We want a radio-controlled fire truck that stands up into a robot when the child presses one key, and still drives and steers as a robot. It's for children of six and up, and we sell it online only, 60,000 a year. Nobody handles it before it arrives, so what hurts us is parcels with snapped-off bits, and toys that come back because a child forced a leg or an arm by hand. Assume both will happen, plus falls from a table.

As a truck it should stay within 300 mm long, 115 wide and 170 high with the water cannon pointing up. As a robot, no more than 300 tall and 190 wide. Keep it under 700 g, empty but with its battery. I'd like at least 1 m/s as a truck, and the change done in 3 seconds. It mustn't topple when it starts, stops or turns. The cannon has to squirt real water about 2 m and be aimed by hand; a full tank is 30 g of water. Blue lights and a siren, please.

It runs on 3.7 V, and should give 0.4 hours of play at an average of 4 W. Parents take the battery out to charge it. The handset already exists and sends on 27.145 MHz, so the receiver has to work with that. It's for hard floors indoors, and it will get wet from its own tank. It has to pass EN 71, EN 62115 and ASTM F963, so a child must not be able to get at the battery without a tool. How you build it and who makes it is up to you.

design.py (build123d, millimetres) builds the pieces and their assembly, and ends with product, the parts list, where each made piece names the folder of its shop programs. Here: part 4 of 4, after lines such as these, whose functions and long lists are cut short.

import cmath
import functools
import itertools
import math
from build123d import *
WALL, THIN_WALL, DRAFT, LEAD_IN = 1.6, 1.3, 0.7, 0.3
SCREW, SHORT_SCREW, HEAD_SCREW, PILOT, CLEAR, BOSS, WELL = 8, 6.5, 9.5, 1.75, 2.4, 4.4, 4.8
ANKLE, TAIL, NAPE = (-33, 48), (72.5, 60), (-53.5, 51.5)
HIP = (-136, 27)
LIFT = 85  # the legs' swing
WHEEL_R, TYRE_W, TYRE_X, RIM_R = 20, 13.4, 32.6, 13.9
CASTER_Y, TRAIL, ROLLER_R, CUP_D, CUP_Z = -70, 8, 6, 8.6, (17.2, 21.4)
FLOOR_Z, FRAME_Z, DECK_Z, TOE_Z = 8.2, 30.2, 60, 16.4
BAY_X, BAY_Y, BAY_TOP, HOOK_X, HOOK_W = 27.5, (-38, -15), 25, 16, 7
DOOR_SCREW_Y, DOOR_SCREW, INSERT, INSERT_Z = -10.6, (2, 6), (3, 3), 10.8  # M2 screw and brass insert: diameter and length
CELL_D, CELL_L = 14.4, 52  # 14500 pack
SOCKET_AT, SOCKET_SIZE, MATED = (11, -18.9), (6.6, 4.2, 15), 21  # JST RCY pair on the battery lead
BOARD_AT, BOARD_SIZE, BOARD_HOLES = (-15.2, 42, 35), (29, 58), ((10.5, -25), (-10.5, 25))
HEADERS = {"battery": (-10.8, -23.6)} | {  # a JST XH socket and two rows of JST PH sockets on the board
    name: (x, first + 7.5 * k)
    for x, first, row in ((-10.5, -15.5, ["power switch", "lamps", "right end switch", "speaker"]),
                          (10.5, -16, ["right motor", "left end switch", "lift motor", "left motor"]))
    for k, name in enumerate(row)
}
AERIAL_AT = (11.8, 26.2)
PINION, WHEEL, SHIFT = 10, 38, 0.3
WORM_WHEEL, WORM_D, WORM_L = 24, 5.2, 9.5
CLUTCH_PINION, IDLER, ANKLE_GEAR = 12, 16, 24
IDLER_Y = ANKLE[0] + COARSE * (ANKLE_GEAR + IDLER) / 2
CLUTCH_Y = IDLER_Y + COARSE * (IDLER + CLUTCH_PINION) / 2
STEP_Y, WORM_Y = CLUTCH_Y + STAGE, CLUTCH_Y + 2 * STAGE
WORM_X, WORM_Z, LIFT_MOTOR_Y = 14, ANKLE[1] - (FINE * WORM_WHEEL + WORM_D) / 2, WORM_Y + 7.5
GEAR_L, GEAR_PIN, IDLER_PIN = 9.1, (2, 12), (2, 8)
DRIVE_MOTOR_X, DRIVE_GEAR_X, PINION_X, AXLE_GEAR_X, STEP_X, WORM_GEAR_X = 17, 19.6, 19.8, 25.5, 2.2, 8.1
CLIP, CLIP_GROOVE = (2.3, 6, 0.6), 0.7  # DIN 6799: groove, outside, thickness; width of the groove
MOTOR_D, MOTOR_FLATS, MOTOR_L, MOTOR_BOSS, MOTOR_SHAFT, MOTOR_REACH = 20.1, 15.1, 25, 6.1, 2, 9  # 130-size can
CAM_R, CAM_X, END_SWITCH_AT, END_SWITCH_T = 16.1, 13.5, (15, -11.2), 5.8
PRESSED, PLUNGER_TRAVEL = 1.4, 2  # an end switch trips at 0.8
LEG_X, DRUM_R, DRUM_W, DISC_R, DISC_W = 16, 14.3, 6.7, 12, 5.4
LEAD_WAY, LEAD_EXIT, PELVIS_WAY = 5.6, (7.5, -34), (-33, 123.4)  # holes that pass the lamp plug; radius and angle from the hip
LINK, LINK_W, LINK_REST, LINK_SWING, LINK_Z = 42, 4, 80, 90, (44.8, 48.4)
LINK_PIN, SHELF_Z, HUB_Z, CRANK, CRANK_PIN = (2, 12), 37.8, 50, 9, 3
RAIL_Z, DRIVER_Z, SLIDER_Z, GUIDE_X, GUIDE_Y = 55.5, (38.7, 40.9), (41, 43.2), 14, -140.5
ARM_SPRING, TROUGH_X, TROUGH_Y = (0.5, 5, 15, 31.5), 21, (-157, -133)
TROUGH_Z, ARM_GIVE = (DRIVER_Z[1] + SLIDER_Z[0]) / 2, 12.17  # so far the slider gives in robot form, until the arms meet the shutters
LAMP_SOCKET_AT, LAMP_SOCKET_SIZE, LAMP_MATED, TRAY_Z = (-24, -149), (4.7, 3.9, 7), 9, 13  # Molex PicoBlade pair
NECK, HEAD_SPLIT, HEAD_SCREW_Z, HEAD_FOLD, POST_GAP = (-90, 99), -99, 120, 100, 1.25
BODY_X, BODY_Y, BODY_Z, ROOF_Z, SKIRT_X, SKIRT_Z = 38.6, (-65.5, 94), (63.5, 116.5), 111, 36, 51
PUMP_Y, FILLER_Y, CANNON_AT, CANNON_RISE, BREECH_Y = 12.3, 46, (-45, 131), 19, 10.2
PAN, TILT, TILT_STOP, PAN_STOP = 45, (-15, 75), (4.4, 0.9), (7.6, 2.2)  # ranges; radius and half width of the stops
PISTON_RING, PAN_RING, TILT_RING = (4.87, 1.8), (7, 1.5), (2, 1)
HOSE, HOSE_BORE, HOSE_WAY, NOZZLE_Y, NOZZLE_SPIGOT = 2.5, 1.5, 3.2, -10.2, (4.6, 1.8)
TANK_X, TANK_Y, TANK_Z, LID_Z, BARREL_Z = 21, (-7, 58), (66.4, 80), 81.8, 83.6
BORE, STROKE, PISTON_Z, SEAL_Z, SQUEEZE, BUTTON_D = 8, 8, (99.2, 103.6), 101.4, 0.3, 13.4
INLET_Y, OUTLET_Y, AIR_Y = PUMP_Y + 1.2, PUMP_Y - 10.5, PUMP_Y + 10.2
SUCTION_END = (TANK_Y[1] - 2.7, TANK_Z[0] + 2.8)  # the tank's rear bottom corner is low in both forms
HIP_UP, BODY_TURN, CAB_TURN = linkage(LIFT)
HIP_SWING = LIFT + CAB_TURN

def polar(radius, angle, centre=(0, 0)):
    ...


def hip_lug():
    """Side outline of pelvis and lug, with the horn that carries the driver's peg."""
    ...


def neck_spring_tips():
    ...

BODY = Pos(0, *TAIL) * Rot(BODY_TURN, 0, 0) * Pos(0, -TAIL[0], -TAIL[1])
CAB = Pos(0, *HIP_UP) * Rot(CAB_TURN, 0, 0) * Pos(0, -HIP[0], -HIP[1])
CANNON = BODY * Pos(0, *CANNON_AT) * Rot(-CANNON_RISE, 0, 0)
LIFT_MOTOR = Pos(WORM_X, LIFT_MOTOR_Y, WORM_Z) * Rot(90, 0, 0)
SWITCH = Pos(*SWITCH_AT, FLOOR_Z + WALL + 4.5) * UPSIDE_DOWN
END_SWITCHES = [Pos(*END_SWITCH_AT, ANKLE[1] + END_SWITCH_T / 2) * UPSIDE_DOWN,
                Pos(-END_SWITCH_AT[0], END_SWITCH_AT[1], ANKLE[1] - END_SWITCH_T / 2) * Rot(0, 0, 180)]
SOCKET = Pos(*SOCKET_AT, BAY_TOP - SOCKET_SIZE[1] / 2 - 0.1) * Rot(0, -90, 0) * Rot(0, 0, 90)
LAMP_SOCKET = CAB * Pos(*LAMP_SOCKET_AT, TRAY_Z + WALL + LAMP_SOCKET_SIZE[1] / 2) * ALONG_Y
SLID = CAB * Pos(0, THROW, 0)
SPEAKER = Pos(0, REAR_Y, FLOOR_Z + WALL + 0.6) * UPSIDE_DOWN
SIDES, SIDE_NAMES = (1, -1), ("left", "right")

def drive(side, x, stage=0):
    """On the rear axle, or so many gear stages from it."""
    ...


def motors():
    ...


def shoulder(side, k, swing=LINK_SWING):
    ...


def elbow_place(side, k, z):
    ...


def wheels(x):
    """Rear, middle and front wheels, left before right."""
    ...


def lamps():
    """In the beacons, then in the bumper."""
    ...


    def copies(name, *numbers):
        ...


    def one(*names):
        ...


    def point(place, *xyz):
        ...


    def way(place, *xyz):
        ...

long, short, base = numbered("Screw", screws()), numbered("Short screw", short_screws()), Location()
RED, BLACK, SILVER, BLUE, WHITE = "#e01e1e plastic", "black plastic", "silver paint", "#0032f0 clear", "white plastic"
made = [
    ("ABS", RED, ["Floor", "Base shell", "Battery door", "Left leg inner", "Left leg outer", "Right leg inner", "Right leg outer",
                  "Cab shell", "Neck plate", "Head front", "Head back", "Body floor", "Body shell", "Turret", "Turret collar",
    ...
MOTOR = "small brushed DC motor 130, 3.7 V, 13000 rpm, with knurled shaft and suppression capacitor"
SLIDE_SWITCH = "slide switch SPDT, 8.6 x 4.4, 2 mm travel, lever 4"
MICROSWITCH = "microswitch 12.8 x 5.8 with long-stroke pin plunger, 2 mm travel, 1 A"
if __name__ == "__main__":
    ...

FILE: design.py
    bought = {
        "Screw": {"bought": f"TAPPING 2.2x{SCREW}"},
        "Short screw": {"bought": f"TAPPING 2.2x{SHORT_SCREW}"},
        "Head screw": {"bought": f"TAPPING 2.2x{HEAD_SCREW}"},
        "Door screw": {"bought": "ISO7045 M{}x{}".format(*DOOR_SCREW)},
        "Insert": {"bought": f"INSERT M{DOOR_SCREW[0]}x{INSERT[1]}"},
        "Screw retainer": {"bought": "nylon push-on retaining washer M2", "material": "PA6", "finish": WHITE, "grams": 0.01},
        "Clutch clip": {"bought": f"DIN6799 {CLIP[0]}"},
        "Washer": {"bought": "ISO7089 M2.5"},
        "Gear pin": {"bought": "ISO2338 {}x{}".format(*GEAR_PIN)},
        "Idler pin": {"bought": "ISO2338 {}x{}".format(*IDLER_PIN)},
        "Motor": {"bought": MOTOR, "material": "steel", "finish": "zinc steel", "grams": 16.6},
        "Motor shaft": {"bought": MOTOR, "material": "steel", "finish": "steel", "grams": 0.27},
        "Power switch": {"bought": SLIDE_SWITCH, "material": "steel", "finish": "steel", "grams": 0.37},
        "Power switch lever": {"bought": SLIDE_SWITCH, "material": "PA6", "finish": BLACK, "grams": 0.04},
        "End switch": {"bought": MICROSWITCH, "material": "PA6", "finish": BLACK, "grams": 0.6},
        "End switch plunger": {"bought": MICROSWITCH, "material": "acetal (POM)", "finish": WHITE, "grams": 0.01},
        "Speaker": {"bought": "mylar loudspeaker 28 mm, 8 ohm, 0.5 W", "material": "steel", "finish": "zinc steel", "grams": 5.5},
        "Lamp": {"bought": "LED 3", "finish": "#2864ff plastic"},
        "Battery": {"bought": "Li-ion battery pack 14500, 3.7 V, 500 mAh, with protection board, thermistor and lead", "material": "steel",
                    "finish": "blue plastic", "grams": 19},
        "Battery socket": {"bought": "JST RCY in-line socket, 2 poles, 3 A", "material": "PA6", "finish": RED, "grams": 0.45},
        "Battery plug": {"bought": "JST RCY in-line plug, 2 poles, 3 A", "material": "PA6", "finish": RED, "grams": 0.3},
        "Lamp socket": {"bought": "Molex PicoBlade in-line socket, 2 poles, 1 A", "material": "PA6", "finish": WHITE, "grams": 0.12},
        "Lamp plug": {"bought": "Molex PicoBlade plug, 2 poles, 1 A", "material": "PA6", "finish": WHITE, "grams": 0.06},
        "Suction hose": {"bought": f"soft PVC hose {HOSE_BORE} x {HOSE}", "material": "PVC", "finish": "clear", "grams": 0.2},
        "Valve": {"bought": "silicone duckbill check valve 4.6 x 5", "material": "silicone", "finish": "red rubber", "grams": 0.04},
        # GB/T 3452.1, greased: the thick, soft cord takes up the mouldings' scatter, and drags about 4 N even when dry
        "Piston seal": {"bought": "ORING {}x{}".format(*PISTON_RING), "material": "silicone 40 Shore A"},
        "Pan ring": {"bought": "ORING {}x{}".format(*PAN_RING), "material": "rubber NBR"},
        "Tilt ring": {"bought": "ORING {}x{}".format(*TILT_RING), "material": "rubber NBR"},
    }

    def wheel(n):
        return [f"Hub-{n}", f"Tyre-{n}", f"Rear axle-{n}" if n < 5 else f"Front axle-{n - 4}"]

    wheel_names = [f"{side} {axle} wheel" for axle in ("rear", "middle", "front") for side in SIDE_NAMES]
    bodies = {
        "base": one("Floor", "Foot frame", "Base shell"),
        "legs": [*one("Left leg inner", "Left leg outer", "Right leg inner", "Right leg outer", "Ankle shaft", "Ankle gear"),
                 *copies("Ankle disc", 1, 2, 3, 4), *long["left leg"], *long["right leg"]],
        "cab": [*one("Cab frame", "Cab shell", "Cab back", "Glazing", "Grille", "Bumper", "Left lens", "Right lens", "Hip pin", "Neck pin",
                     "Neck spring"), *copies("Beacon", 1, 2), *copies("Lamp", 1, 2, 3, 4),
                *copies("Mirror", 1, 2), *copies("Hinge pin", 3, 4), *copies("Washer", 1, 2), *one("Lamp socket", "Lamp plug"),
                *long["bumper"], *long["cab"], *short["slider"]],
        "head": one("Neck plate", "Head front", "Head back", "Head screw"),
        "driver": ["Arm driver-1", *copies("Arm spring", 1, 2)],
        "slider": one("Arm slider"),
        "rear body": [*one("Body floor", "Body shell", "Flap", "Ladder", "Roof lockers", "Hose roll", "Tank", "Tank lid", "Pump barrel",
                           "Pump spring", "Filler plug", "Suction hose"), *copies("Valve", 1, 2, 3),
                      *copies("Large shutter", 1, 2, 3, 4), *copies("Small shutter", 1, 2), *long["body"], *long["flap"]],
        "piston": one("Piston", "Piston seal", "Pump button"),
        "turret": one("Turret", "Turret collar", "Pan ring"),
        "cannon": [*one("Left cannon half", "Right cannon half", "Nozzle", "Cannon pin"), *copies("Tilt ring", 1, 2)],
        "caster": ["Caster fork-1", *copies("Link pin", 5, 6)],
        "roller": one("Caster roller"),
        "lift rotor": ["Motor shaft-3", "Worm-1"],
        "worm gear": one("Worm gear"),
        "lift gear": ["Step gear-3"],
        # The ring rides over the pinion's dogs, against 44 N, at 0.45 N m on the ankle; below that all turn as one
        "clutch": one("Clutch pin", "Clutch wheel", "Clutch pinion", "Clutch ring", "Clutch spring", "Clutch collar", "Clutch clip"),
        "idler": one("Idler gear"),
        "power lever": one("Power switch lever"),
        **{name: wheel(n) + [f"Axle gear-{n}"] * (n < 3) for n, name in enumerate(wheel_names, 1)},
    }

    def hinge(name, on, moves, place, at, axis, **more):
        return {"name": name, "type": "hinge", "on": on, "moves": moves, "at": point(place, *at), "axis": way(place, *axis), **more}

    def slide(*same, **more):
        return hinge(*same, **more) | {"type": "slide"}

    def gearing(follows, leads, ratio, *between):
        return {"follows": follows, "drive": leads, "ratio": ratio, "between": list(between)}

    X, Y, Z = (1, 0, 0), (0, 1, 0), (0, 0, 1)
    joints = [
        # While the arms are free, the springs' preload keeps the slider at rest on its driver
        hinge("ankle", "base", "legs", base, (0, *ANKLE), X, range=[0, LIFT], after={"arm give": 0}),
        hinge("hip", "legs", "cab", CAB, (0, *HIP), X),
        hinge("tail", "base", "rear body", base, (0, *TAIL), X),
        hinge("neck", "cab", "head", CAB, (0, *NECK), X, range=[0, HEAD_FOLD]),
        slide("arm slide", "cab", "driver", CAB, (0, GUIDE_Y, DRIVER_Z[0]), Y),
        # In truck form it gives the other way, until the cranks meet the legs
        slide("arm give", "driver", "slider", CAB, (0, GUIDE_Y, SLIDER_Z[0]), Y, range=[-ARM_GIVE, 0]),
        hinge("swivel", "base", "caster", base, (0, CASTER_Y, TOE_Z), Z),
        hinge("roller", "caster", "roller", base, (0, CASTER_Y - TRAIL, ROLLER_R), X),
        hinge("idler", "base", "idler", base, (0, IDLER_Y, ANKLE[1]), X),
        hinge("clutch", "base", "clutch", base, (0, CLUTCH_Y, ANKLE[1]), X),
        hinge("lift gear", "base", "lift gear", base, (STEP_X, STEP_Y, ANKLE[1]), X),
        hinge("worm gear", "base", "worm gear", base, (WORM_X, WORM_Y, ANKLE[1]), X),
        hinge("lift rotor", "base", "lift rotor", base, (WORM_X, LIFT_MOTOR_Y, WORM_Z), Y),
        slide("power", "base", "power lever", SWITCH, (0, 0, 4), X, range=[0, 2]),
        slide("pump", "rear body", "piston", BODY, (0, PUMP_Y, PISTON_Z[0]), (0, 0, -1), range=[0, STROKE]),
        hinge("pan", "rear body", "turret", BODY, (0, CANNON_AT[0], ROOF_Z), Z, range=[-PAN, PAN], holds_by=one("Pan ring", "Body shell")),
        hinge("tilt", "turret", "cannon", CANNON, (0, 0, 0), (-1, 0, 0), range=[end - CANNON_RISE for end in TILT],
              holds_by=one("Tilt ring", "Turret")),
    ]
    loops = [
        {"between": ["cab", "rear body"], "at": point(CAB, 0, *NAPE), "axis": X},
        {"between": ["driver", "legs"], "type": "slot", "at": [0, *hip_lug()[1]], "axis": X, "along": way(CAB, *Z)},
    ]

    couples = [
        gearing("idler", "ankle", -ANKLE_GEAR / IDLER, *one("Idler gear", "Ankle gear")),
        gearing("clutch", "idler", -IDLER / CLUTCH_PINION, *one("Clutch pinion", "Idler gear")),
        gearing("lift gear", "clutch", -WHEEL / PINION, "Step gear-3", "Clutch wheel-1"),
        gearing("worm gear", "lift gear", -WHEEL / PINION, "Worm gear-1", "Step gear-3"),
        gearing("lift rotor", "worm gear", -WORM_WHEEL, *one("Worm", "Worm gear")),
    ]
    followers = [{"joint": "neck", "between": ["Head back-1", "Flap-1"], "toward": -1}]
    for n, (side, name) in enumerate(zip(SIDES, SIDE_NAMES), 1):
        Name, upright = name.title(), (0, 0, side)
        bodies |= {
            f"{name} link": [f"{Name} link-1", f"Shoulder pin-{2 * n - 1}", f"Link pin-{2 * n - 1}"],
            f"{name} guide": [f"Guide link-{n}", f"Shoulder pin-{2 * n}", f"Link pin-{2 * n}"],
            f"{name} arm": [*one(f"{Name} arm", f"{Name} wheel cover"), *short[f"{name} arm"]],
            f"{name} gear": [f"Step gear-{n}"],
            f"{name} rotor": [f"Motor shaft-{n}", f"Motor pinion-{n}"],
            f"{name} plunger": [f"End switch plunger-{n}"],
        }
        pressed = PRESSED * (side > 0)
        joints += [
            hinge(f"{name} shoulder", "cab", f"{name} link", shoulder(side, 0), (0, 0, LINK_Z[1]), upright),
            hinge(f"{name} guide", "cab", f"{name} guide", shoulder(side, 1), (0, 0, LINK_Z[1]), upright),
            hinge(f"{name} elbow", f"{name} link", f"{name} arm", elbow_place(side, 0, SHELF_Z), (0, 0, 0), upright),
            hinge(f"{name} gear", "base", f"{name} gear", base, point(drive(side, DRIVE_GEAR_X, 1), 0, 0, 0), X),
            hinge(f"{name} rotor", "base", f"{name} rotor", base, point(drive(side, DRIVE_MOTOR_X, 2), 0, 0, 0), X),
            slide(f"{name} plunger", "base", f"{name} plunger", END_SWITCHES[n - 1], (-1.5, 5, END_SWITCH_T / 2), (0, -1, 0),
                  range=[-pressed, PLUNGER_TRAVEL - pressed]),
        ]
        crank_x, crank_y = polar(CRANK, 180 + LINK_SWING / 2)
        loops += [
            {"between": [f"{name} guide", f"{name} arm"], "at": point(elbow_place(side, 1, SHELF_Z), 0, 0, 0), "axis": way(CAB, *Z)},
            {"between": ["slider", f"{name} link"], "type": "slot",
             "at": point(shoulder(side, 0), side * crank_x, crank_y, SLIDER_Z[0] + 1), "axis": way(CAB, *Z), "along": X},
        ]
        couples += [gearing(f"{name} gear", f"{name} rear wheel", -WHEEL / PINION, f"Step gear-{n}", f"Axle gear-{n}"),
                    gearing(f"{name} rotor", f"{name} gear", -WHEEL / PINION, f"Motor pinion-{n}", f"Step gear-{n}")]
        followers.append({"joint": f"{name} plunger", "between": [f"End switch plunger-{n}", f"{Name} leg inner-1"], "toward": -1})
    joints += [hinge(name, f"{name.split()[0]} arm" if "front" in name else "base", name, base, point(place, 0, 0, 0), X)
               for name, place in zip(wheel_names, wheels(TYRE_X))]

    pressed = [
        *((wheel(n)[0], wheel(n)[2]) for n in range(1, 7)),
        *((wheel(n)[0], wheel(n)[1]) for n in range(1, 7)),  # the tyres are stretched over a rib of the rim
        *((f"{a}-{n}", f"{b}-{n}") for n in (1, 2) for a, b in (("Axle gear", "Rear axle"), ("Motor pinion", "Motor shaft"))),
        ("Worm-1", "Motor shaft-3"), one("Clutch wheel", "Clutch pin"), one("Clutch collar", "Clutch pin"),
        *((pin, "Caster fork-1") for pin in copies("Link pin", 5, 6)), one("Screw retainer", "Door screw"),
        one("Insert", "Floor"),  # set with heat
        # Held by their friction locks and pulled out by hand
        one("Battery plug", "Battery socket"), one("Lamp plug", "Lamp socket"),
        *((f"Hinge pin-{n}", "Base shell-1") for n in (1, 2)),
        *((pin, "Cab frame-1") for pin in ("Hip pin-1", *copies("Hinge pin", 3, 4))), one("Neck pin", "Cab back"),
        *((f"{pin}-{n}", bar) for n, bar in enumerate(["Left link-1", "Guide link-1", "Right link-1", "Guide link-2"], 1)
          for pin in ("Shoulder pin", "Link pin")),
        one("Cannon pin", "Left cannon half"), one("Cannon pin", "Right cannon half"),
        one("Filler plug", "Tank lid"),  # a soft stopper that is pulled out to fill the tank
    ]
    glued = [
        # The water's joints are lapped and solvent-cemented
        one("Tank", "Tank lid"), one("Pump barrel", "Tank lid"), one("Suction hose", "Tank lid"),
        *itertools.combinations(one("Left cannon half", "Right cannon half", "Nozzle"), 2),
        one("Speaker", "Floor"), one("Caster cap", "Floor"), one("Lamp socket", "Cab frame"),
        *((f"Step strip-{n}", "Base shell-1") for n in (1, 2)),
        one("Pump button", "Piston"), one("Turret collar", "Turret"),
        *((trim, "Cab shell-1")
          for trim in (*one("Glazing", "Grille"), *copies("Mirror", 1, 2), *copies("Beacon", 1, 2), *copies("Lamp", 1, 2))),
        one("Left lens", "Bumper"), one("Right lens", "Bumper"), ("Lamp-3", "Left lens-1"), ("Lamp-4", "Right lens-1"),
        *((trim, "Body shell-1")
          for trim in (*one("Ladder", "Roof lockers", "Hose roll"), *copies("Large shutter", 1, 2, 3, 4), *copies("Small shutter", 1, 2))),
    ]
    snapped = [one("Clutch clip", "Clutch pin")]

    def put(names, place=base, *xyz, travel=40):
        """One step: from the direction xyz of that place."""
        step = {"put": [names] if isinstance(names, str) else list(names)}
        return step | {"from": way(place, *xyz), "travel": travel} if xyz else step

    def put_along(name, place, *moves):
        return {"put": [name], "path": [way(place, *move) for move in moves]}

    def put_link(side, name):
        """It slides in with its crank pin along the slider's slot, and is swung about that pin up to its stop."""
        x, y = polar(CRANK, 180 + LINK_SWING / 2)
        swing = {"at": point(shoulder(side, 0), side * x, y, LINK_Z[0]), "axis": way(CAB, 0, 0, side), "angle": 8}
        return put(name, CAB, side, 0, 0) | {"turn": swing}

    def group(name, *steps):
        return {"group": name, "steps": list(steps)}

    UP, DOWN, LEFT, RIGHT, FRONT, BACK = Z, (0, 0, -1), X, (-1, 0, 0), (0, -1, 0), Y
    order = []
    for n, side in enumerate(SIDES * 3, 1):
        order.append(group(f"wheel {n}", put(f"Hub-{n}"), put(f"Tyre-{n}", base, side, 0, 0)))
    for n, (side, name) in enumerate(zip(SIDES, SIDE_NAMES), 1):
        Name, out, inward = name.title(), (side, 0, 0), (-side, 0, 0)
        halves = one(f"{Name} leg outer", f"{Name} leg inner")[::side]
        order += [
            group(f"{name} motor", put([f"Motor-{n}", f"Motor shaft-{n}"]), put(f"Motor pinion-{n}", base, *out)),
            group(f"{name} gear", put(f"Gear pin-{n}"), put(f"Step gear-{n}", base, *out)),
            group(f"{name} rear wheel", put(f"Rear axle-{n}"), put(f"Axle gear-{n}", base, *out), put(f"@wheel {n}", base, *out)),
            group(f"{name} middle wheel", put(f"Rear axle-{n + 2}"), put(f"@wheel {n + 2}", base, *out)),
            # The gears are meshed in a nest, and lowered together
            group(f"{name} drive", put(f"@{name} motor"), put(f"@{name} gear", base, 0, -side, 0),
                  put(f"@{name} rear wheel", base, 0, -side, 0)),
            group(f"{name} leg", put(halves[0]), put(halves[1], base, *RIGHT), put(long[f"{name} leg"], base, *RIGHT)),
            group(f"{name} fist", put(f"{Name} wheel cover-1"), put(f"Front axle-{n}", base, *inward), put(f"@wheel {n + 4}", base, *out)),
            group(f"{name} arm", put(f"{Name} arm-1"), put(f"@{name} fist", CAB, *DOWN, travel=50),
                  put(short[f"{name} arm"], base, *inward)),
        ]
    order += [
        group("lift motor", put(["Motor-3", "Motor shaft-3"]), put("Worm-1", base, *FRONT)),
        group("worm gear", put("Gear pin-4"), put("Worm gear-1", base, *LEFT)),
        group("lift gear", put("Gear pin-3"), put("Step gear-3", base, *LEFT)),
        group("idler", put("Idler pin-1"), put("Idler gear-1", base, *LEFT)),
        group("clutch", put("Clutch pin-1"),
              *(put(name, base, *RIGHT) for name in one("Clutch wheel", "Clutch pinion", "Clutch ring", "Clutch spring", "Clutch collar")),
              put("Clutch clip-1", base, *UP, travel=15)),
        group("legs", put("Ankle shaft-1"), put("Ankle gear-1", base, *LEFT),
              *(put(name, base, side, 0, 0, travel=60)
                for side, names in zip(SIDES,
                                       (["Ankle disc-1", "@left leg", "Ankle disc-2"], ["Ankle disc-3", "@right leg", "Ankle disc-4"]))
                for name in names)),
        # The gears are meshed in a nest, and lowered together
        group("lift train", put("@lift motor"), put("@worm gear", base, *UP),
              *(put(name, base, *FRONT) for name in ("@lift gear", "@clutch", "@idler", "@legs"))),
        # They are plugged outside the bay, on the slack of their leads
        group("battery plugs", put("Battery socket-1"), put("Battery plug-1", base, *RIGHT)),
        group("caster", put("Caster fork-1"), put("Caster roller-1", base, *DOWN), put("Link pin-5", base, *LEFT)),
        group("head", put("Neck plate-1"), put("Head front-1", CAB, *FRONT), put("Head back-1", CAB, *BACK),
              put("Head screw-1", CAB, *BACK)),
        group("cab back", put("Cab back-1"), put("@head", CAB, *FRONT), put("Neck spring-1", CAB, *DOWN),
              put("Neck pin-1", CAB, *LEFT, travel=50)),
        group("cab shell", put("Cab shell-1"), put("Glazing-1", CAB, *DOWN, travel=60), put("Grille-1", CAB, *FRONT),
              put("Mirror-1", CAB, *LEFT), put("Mirror-2", CAB, *RIGHT),
              put(copies("Beacon", 1, 2), CAB, *UP), put(copies("Lamp", 1, 2), CAB, *DOWN, travel=70),
              put("@cab back", CAB, *BACK, travel=60)),
        group("bumper", put("Bumper-1"), put(one("Left lens", "Right lens"), CAB, *FRONT)),
        group("cab", put("Cab frame-1"), put("Arm driver-1", CAB, *UP, travel=60), put(copies("Arm spring", 1, 2), CAB, *UP, travel=60),
              put_along("Arm slider-1", CAB, (0, 0, 3), (0, -60, 0)), put(copies("Washer", 1, 2), CAB, *UP), put(short["slider"], CAB, *UP),
              *(put_link(side, f"{name.title()} link-1") for side, name in zip(SIDES, SIDE_NAMES)),
              put("Guide link-1", CAB, *LEFT), put("Guide link-2", CAB, *RIGHT),
              put(copies("Shoulder pin", 1, 2, 3, 4), CAB, *UP),
              put("@bumper", CAB, *FRONT), put(long["bumper"], CAB, *BACK), put("@cab shell", CAB, *UP, travel=60),
              put(long["cab"], CAB, *DOWN, travel=70),
              # The four lamps come wired to their socket; the tail of this string hangs down from the roof
              put([*copies("Lamp", 3, 4), "Lamp socket-1"], CAB, *BACK, travel=25)),
        group("cannon", put("Left cannon half-1"), put("Nozzle-1", base, *RIGHT), put("Right cannon half-1", base, *RIGHT),
              put("Tilt ring-1", base, *LEFT), put("Tilt ring-2", base, *RIGHT)),
        group("turret", put("Turret-1"), put("@cannon", BODY, *UP), put("Cannon pin-1", base, *LEFT)),
        group("piston", put("Piston-1"), put("Piston seal-1", BODY, *DOWN)),
        group("pump", put("Tank lid-1"), put(copies("Valve", 1, 2, 3), BODY, *UP), put("Pump barrel-1", BODY, *UP),
              put("Suction hose-1", BODY, *DOWN), put("Tank-1", BODY, *DOWN), put("Pump spring-1", BODY, *UP), put("@piston", BODY, *UP)),
        group("rear body", put("Body shell-1"), put([*copies("Large shutter", 1, 2), "Small shutter-1"], BODY, *LEFT),
              put([*copies("Large shutter", 3, 4), "Small shutter-2"], BODY, *RIGHT),
              put("Flap-1", BODY, *FRONT), put(long["flap"], BODY, *DOWN), put(one("Ladder", "Roof lockers", "Hose roll"), BODY, *UP),
              put("@turret", BODY, *UP), *(put(name, BODY, *DOWN, travel=50) for name in one("Pan ring", "Turret collar")),
              put("@pump", BODY, *DOWN, travel=65), put(one("Pump button", "Filler plug"), BODY, *UP), put("Body floor-1", BODY, *DOWN),
              put(long["body"], BODY, *DOWN)),
        put("Floor-1"), put("Insert-1", base, *DOWN), put("@caster", base, *DOWN), put("Link pin-6", base, *UP),
        put("Caster cap-1", base, *UP),
        put("Speaker-1", base, *UP), put(one("Power switch", "Power switch lever"), base, *UP),
        *(put(f"@{name} {part}", base, *UP) for name in SIDE_NAMES for part in ("drive", "middle wheel")),
        put("Foot frame-1", base, *UP), put("Board-1", base, *UP), put(short["board"], base, *UP),
        put(copies("End switch", 1) + copies("End switch plunger", 1), base, *UP),
        put(copies("End switch", 2) + copies("End switch plunger", 2), base, *UP),
        put("@lift train", base, *UP),
        put_along("Base shell-1", base, (0, 0, 45), (0, 90, 0)), put(long["base"], base, *DOWN), put(copies("Step strip", 1, 2), base, *UP),
        put_along("@cab", CAB, (0, 0, 4.5), (0, -150, 0)), put("Hip pin-1", CAB, *LEFT, travel=70),
        put("Lamp plug-1", CAB, *BACK, travel=15),
        put("@left arm", CAB, *LEFT), put("@right arm", CAB, *RIGHT), put(copies("Link pin", 1, 2, 3, 4), CAB, *DOWN, travel=50),
        put("@rear body", BODY, *UP, travel=80), put(copies("Hinge pin", 1, 3), base, *LEFT, travel=12),
        put(copies("Hinge pin", 2, 4), base, *RIGHT, travel=12),
        put("Battery-1", base, *DOWN), put("@battery plugs", base, *DOWN), put("Screw retainer-1", base, *DOWN),
        put_along("Battery door-1", base, (0, 1, -0.4), (0, 2, -1.8), (0, 0, -30))
        | {"turn": {"at": [0, BAY_Y[0] - 2.7, FLOOR_Z + WALL], "axis": X, "angle": -25}},
        put("Door screw-1", base, *DOWN),
    ]

    def cable(d, finish, *stations):
        spots = [Vector(at) for _, at in stations]
        ahead = [(b - a).normalized() for a, b in zip(spots, spots[1:])]
        ways = [(a + b).normalized() for a, b in zip(ahead[:1] + ahead, ahead + ahead[-1:])]
        return {"d": d, "finish": finish,
                "through": [[body, list(at), list(heading)] for (body, _), at, heading in zip(stations, spots, ways)]}

    def on(body, place, *spots):
        return [(body, point(place, *at)) for at in spots]

    def twin(d, starts, route, spread, ends):
        """A red and a black wire, side by side along a route."""
        beside = lambda k: [(body, Vector(at) + Vector(spread) * (k - 0.5) * d * 1.1) for body, at in route]
        return [cable(d, colour, *starts[k], *beside(k), *ends[k]) for k, colour in enumerate(("red plastic", BLACK))]

    def header(name, pitch=2):
        x, y = HEADERS[name]
        return [on("base", Pos(BOARD_AT), (x, y + dy, 1.6), (x, y + dy, 11)) for dy in (-pitch / 2, pitch / 2)]

    def tags(body, place, spots, heading):
        """Where two wires are soldered on: they arrive against the heading of the tags."""
        return [on(body, place, Vector(at) + Vector(heading), at) for at in spots]

    def lead(name, route, spread, *ends):
        return twin(1, header(name), on("base", base, *route), spread, tags("base", *ends))

    def lamp_legs(n, leaving=False):
        return [stations[::-1] if leaving else stations
                for stations in tags("cab", lamps()[n - 1], [(-1.25, 0, -3.8), (1.25, 0, -3.8)], (0, 0, -2.5))]

    def poles(body, place, z, pitch, way):
        """Where two wires enter an in-line socket or plug."""
        return tags(body, place, [(-pitch / 2, 0, z), (pitch / 2, 0, z)], (0, 0, 2 * way))

    def round_ankle(body, x, *spots):
        return on(body, base, *((x, *polar(r, angle, ANKLE)) for r, angle in spots))

    motor_tags = [(-6.6, 0, -MOTOR_L - 2.8), (6.6, 0, -MOTOR_L - 2.8)]
    switch_tags = [(x, -4.2, END_SWITCH_T / 2) for x in (0, 5.08)]
    # The lamp lead lies round the ankle's hub like a clock spring, and folding slackens it. At the hip its bight lies midway in the
    # swing of the lug's hole, so that it is as long in both forms
    lug_hole = polar(*LEAD_EXIT, HIP_UP)
    up_the_leg = [*on("base", base, (-26.5, 27, 54), (-27.5, 14, 51), (-26, 1, 44), (-22.5, -7, 42.5), (-20.6, -12, 42.3),
                      (-20.2, -16, 42.3)),
                  *round_ankle("base", -19.9, (10.5, -35)), *round_ankle("base", -18.5, (7.5, -72)),
                  *round_ankle("legs", -LEG_X, (7, -165), (8.5, 145)),
                  *on("legs", base, (-16, -38, 63), (-16, -38, 74), (-16, -37, 92), (-16, -38.6, 107), (-15, -35, 119), (-10, *PELVIS_WAY),
                      (-5.5, PELVIS_WAY[0] - 0.4, PELVIS_WAY[1] + 0.6), (-2.5, -39, 131), (-2, -51.5, 141), (-5, *lug_hole),
                      (-9, *lug_hole)),
                  *on("cab", CAB, (-16.5, *polar(13, LEAD_EXIT[1] - CAB_TURN + HIP_SWING / 2, HIP)), (-22, -123.5, 23.5), (-24, -130, 17))]
    # Rail: the 3.7 V pack (4 A cut-out) reaches J1 by 3 A plugs and 24 AWG wire, which a polyfuse guards (holds 1.5 A, trips at 3 A).
    # The slide switch on J2 turns on two P-MOSFETs that feed all else; there is no stop button.
    # Left, right and lift motor: an H-bridge of four MOSFETs (4 A) and a polyfuse (holds 0.5 A, trips at 1 A) each, on J9, J6 and J8.
    # A stalled motor draws 1.3 A until its fuse opens. Lift and wheels never run together, so the rail peaks at 2.9 A.
    # The controller ramps the wheels up and down over 0.8 s, and holds them to 0.5 m/s unless the truck's end switch is pressed.
    # End switches: two inputs of the ATtiny1614, on J7 and J4. Each trips 8 degrees before its stop; the lift is then braked for 60 ms
    # (4 degrees), and lands for 0.3 s on a quarter of the voltage (0.15 N m, a third of what slips the clutch).
    # Speaker: a MOSFET and 10 ohms, on J5.
    # Four blue lamps: a MOSFET and 15 ohms, on J3, by a lead through the right leg that is plugged in under the cab.
    # Receiver: 27.145 MHz, on its own 2.5 V rail, with a wire aerial on J10; an amplifier and a slicer feed the controller.
    cables = [
        *twin(1.2, [on("base", base, (-23, BAY_Y[0] + CELL_D + 0.4, 17.5 + dz)) for dz in (-0.7, 0.7)],
              on("base", base, (-21.5, -20.5, 18.5), (-16.5, -19.6, 22)), Z, poles("base", SOCKET, MATED, 2.5, 1)),
        # Its long way round the bay lets the plugs be drawn out
        *twin(1.2, header("battery", 2.5),
              on("base", base, (-22.5, 14.5, 49), (-21, 11, 42), (-20, 10.5, 32), (-14, 4, 27.4), (-14, -6, 26.4), (-18, -12.5, 23.6),
                 (-18.5, -16.6, 18.5), (-13, -16.8, 13.5), (0, -16.8, 13), (15, -16.8, 13), (21, -17.8, 17.5), (17.5, -18.9, 22.4)),
              Y, poles("base", SOCKET, 0, 2.5, -1)),
        *lead("power switch", [(-20, 22, 51), (-17, 14, 46), (-16, 11, 38), (-15.5, 10.5, 30), (-9, 8, 24), (8, 7, 23), (17, 10, 23)], X,
              SWITCH, [(-2, 0, -3), (0, 0, -3)], (0, 0, -2.5)),
        *lead("right motor", [(-7, 21, 50), (-10, 14, 46), (-11, 11, 38), (-10.5, 11, 30), (-4, 11, 26.5), (10, 11.5, 26), (15.4, 19, 25)],
              X, motors()[1], motor_tags, (0, 0, -3)),
        *lead("left motor", [(-8, 56, 51), (-13.5, 69, 47), (-14, 72.8, 39), (-14, 72.5, 31), (-15, 72, 25)], X, motors()[0], motor_tags,
              (0, 0, -3)),
        *lead("lift motor", [(0, 47, 52), (6, 62, 51), (14, 68, 44)], X, LIFT_MOTOR, motor_tags, (0, 0, -3.5)),
        *lead("speaker", [(-22, 57, 51), (-18.5, 69, 47), (-18, 72.8, 39), (-18, 71.5, 30), (-17, 63, 24), (-8, 57, 21)], X, SPEAKER,
              [(1.5, -9.4, -3.8), (-1.5, -9.4, -3.8)], (0, 0, -3)),
        *lead("left end switch", [(2, 38, 53), (18, 40, 53), (23.5, 31, 52), (22, 4, 50)], Z, END_SWITCHES[0], switch_tags, (0, -2.6, 0)),
        # This lead passes outside the clutch, and comes down on the tags
        *lead("right end switch", [(-21.5, 37, 54), (-22, 24, 56.5), (-24.5, 8, 56), (-23.5, -3.5, 56), (-19, -7.4, 55)], X,
              END_SWITCHES[1], switch_tags, (0, 0, 3)),
        *twin(0.7, header("lamps"), up_the_leg, X, poles("cab", LAMP_SOCKET, LAMP_MATED, 1.25, 1)),
        *twin(0.7, [stations[::-1] for stations in poles("cab", LAMP_SOCKET, 0, 1.25, -1)],
              on("cab", CAB, (-24.6, -151, 20), (-29, -146, 24)), X, lamp_legs(4)),
        *twin(0.7, lamp_legs(4, True), on("cab", CAB, (-30, -143, 40), (-27, -144, 70), (-25.5, -134, 88)), X, lamp_legs(2)),
        *twin(0.7, lamp_legs(2, True), on("cab", CAB, (-20, -140, 90), (0, -146, 91), (20, -140, 90)), Z, lamp_legs(1)),
        *twin(0.7, lamp_legs(1, True), on("cab", CAB, (25.5, -134, 88), (27, -144, 70), (30, -143, 40)), X, lamp_legs(3)),
        # Aerial
        cable(0.8, WHITE, *on("base", Pos(BOARD_AT), (*AERIAL_AT, 1.6), (*AERIAL_AT, 12)),
              *on("base", base, (6, 71, 55), (22, 68, 56.5), (28, 55, 56.5), (28, 0, 56.5))),
        # Soft PVC hose of 1.5 bore, glued into pump and nozzle; it slides in the turret
        cable(HOSE, "clear",
              *on("rear body", BODY, (0, OUTLET_Y, 92), (0, OUTLET_Y - 1, 98), (0, -8, 104), (0, -19, 101), (0, -30, 91), (0, -41, 92),
                  (0, CANNON_AT[0], 101)),
              *on("turret", BODY, (0, CANNON_AT[0], 110), (0, CANNON_AT[0], 119)),
              *on("cannon", CANNON, (0, -2.2, -3.2), (0, -8.6, -0.1), (0, -14.4, 0))),
    ]

    product = {
        "name": "Radio-controlled transforming fire truck robot",
        "yearly": 60000,
        "pieces": {**{name: {"folder": name.lower().replace(" ", "_"), "material": material, "finish": finish}
                      for material, finish, names in made for name in names}, **bought},
        "bodies": bodies,
        "joins": [[*names, how] for how, pairs in (("press", pressed), ("glue", glued), ("snap", snapped)) for names in pairs],
        "joints": joints,
        "loops": loops,
        "couples": couples,
        "followers": followers,
        "stops": [{"joint": "ankle", "at": 0, "between": one("Left leg inner", "Base shell")},
                  {"joint": "ankle", "at": LIFT, "between": one("Left leg inner", "Foot frame")},
                  {"joint": "arm give", "at": 0, "between": one("Left link", "Cab frame")},
                  {"joint": "arm give", "at": -ARM_GIVE, "between": one("Left arm", "Large shutter")},
                  {"joint": "neck", "at": 0, "between": one("Neck plate", "Cab shell")},
                  {"joint": "pump", "at": 0, "between": one("Piston", "Body shell")},
                  {"joint": "pump", "at": STROKE, "between": one("Pump button", "Body shell")},
                  *({"joint": "pan", "at": end, "between": one("Turret", "Body shell")} for end in (-PAN, PAN)),
                  *({"joint": "tilt", "at": end - CANNON_RISE, "between": one("Left cannon half", "Turret")} for end in TILT)],
        "springs": [{"copy": "Pump spring-1", "from": ["rear body", point(BODY, 0, PUMP_Y, BARREL_Z)],
                     "to": ["piston", point(BODY, 0, PUMP_Y, PISTON_Z[0])]},
                    {"copy": "Neck spring-1", "from": ["cab", point(CAB, *neck_spring_tips()[1])],
                     "to": ["head", point(CAB, *neck_spring_tips()[0])]},
                    *({"copy": f"Arm spring-{n}", "from": ["driver", point(SLID, side * TROUGH_X, TROUGH_Y[0], TROUGH_Z)],
                       "to": ["slider", point(SLID, side * TROUGH_X, TROUGH_Y[1], TROUGH_Z)], "window": True}
                      for n, side in enumerate(SIDES, 1))],
        # Middle and front wheels touch only when it leans, or on a rug
        "rolls": {"along": FRONT,
                  "wheels": [[name, f"Tyre-{n}"] for n, name in enumerate(wheel_names[:2], 1)] + [["roller", "Caster roller-1"]]},
        # Behind their fuses the motors stall at 3 mN m, through 693 to 1 and 14.4 to 1; the ankle's peak is where its clutch slips
        "drives": [{"joint": "ankle", "by": ["Motor-3", "Motor shaft-3"], "rated": 0.33, "peak": 0.45, "speed": 62},
                   *({"joint": f"{name} rear wheel", "by": [f"Motor-{n}", f"Motor shaft-{n}"], "rated": 0.011, "peak": 0.035, "speed": 3840}
                     for n, name in enumerate(SIDE_NAMES, 1))],
        # The fists hold nothing; the only payload is a full tank
        "tools": [{"on": "Tank-1", "at": point(BODY, 0, sum(TANK_Y) / 2, sum(TANK_Z) / 2), "payload_kg": 0.03}],
        "cables": cables,
        "order": order,
        "show": [{"light": True, "seconds": 0.3}, {"move": {"roll": 80}, "seconds": 0.8},
                 {"move": {"ankle": LIFT, "arm give": 0}, "seconds": 1.5}, {"move": {"roll": 0}, "seconds": 0.8},
                 {"move": {"pan": 35, "tilt": 25}, "seconds": 0.6}, {"move": {"pump": STROKE}, "seconds": 0.3},
                 {"move": {"pump": 0, "pan": 0, "tilt": 0}, "seconds": 0.5}, {"move": {"ankle": 0, "arm give": 0}, "seconds": 1.5}],
        "spec": {"grams": 550, "size": [160, None, 265], "volts": 3.7, "watts": 4, "run_hours": 0.4,
                 # From the suction hose to the socket of the cannon's hose; that hose and the nozzle follow
                 "flows": [{"of": "water", "bar": 2, "in": point(BODY, 0, SUCTION_END[0] - 2, SUCTION_END[1]),
                            "out": point(BODY, 0, OUTLET_Y, LID_Z + 12.5), "bore": 0.5}]},
    }
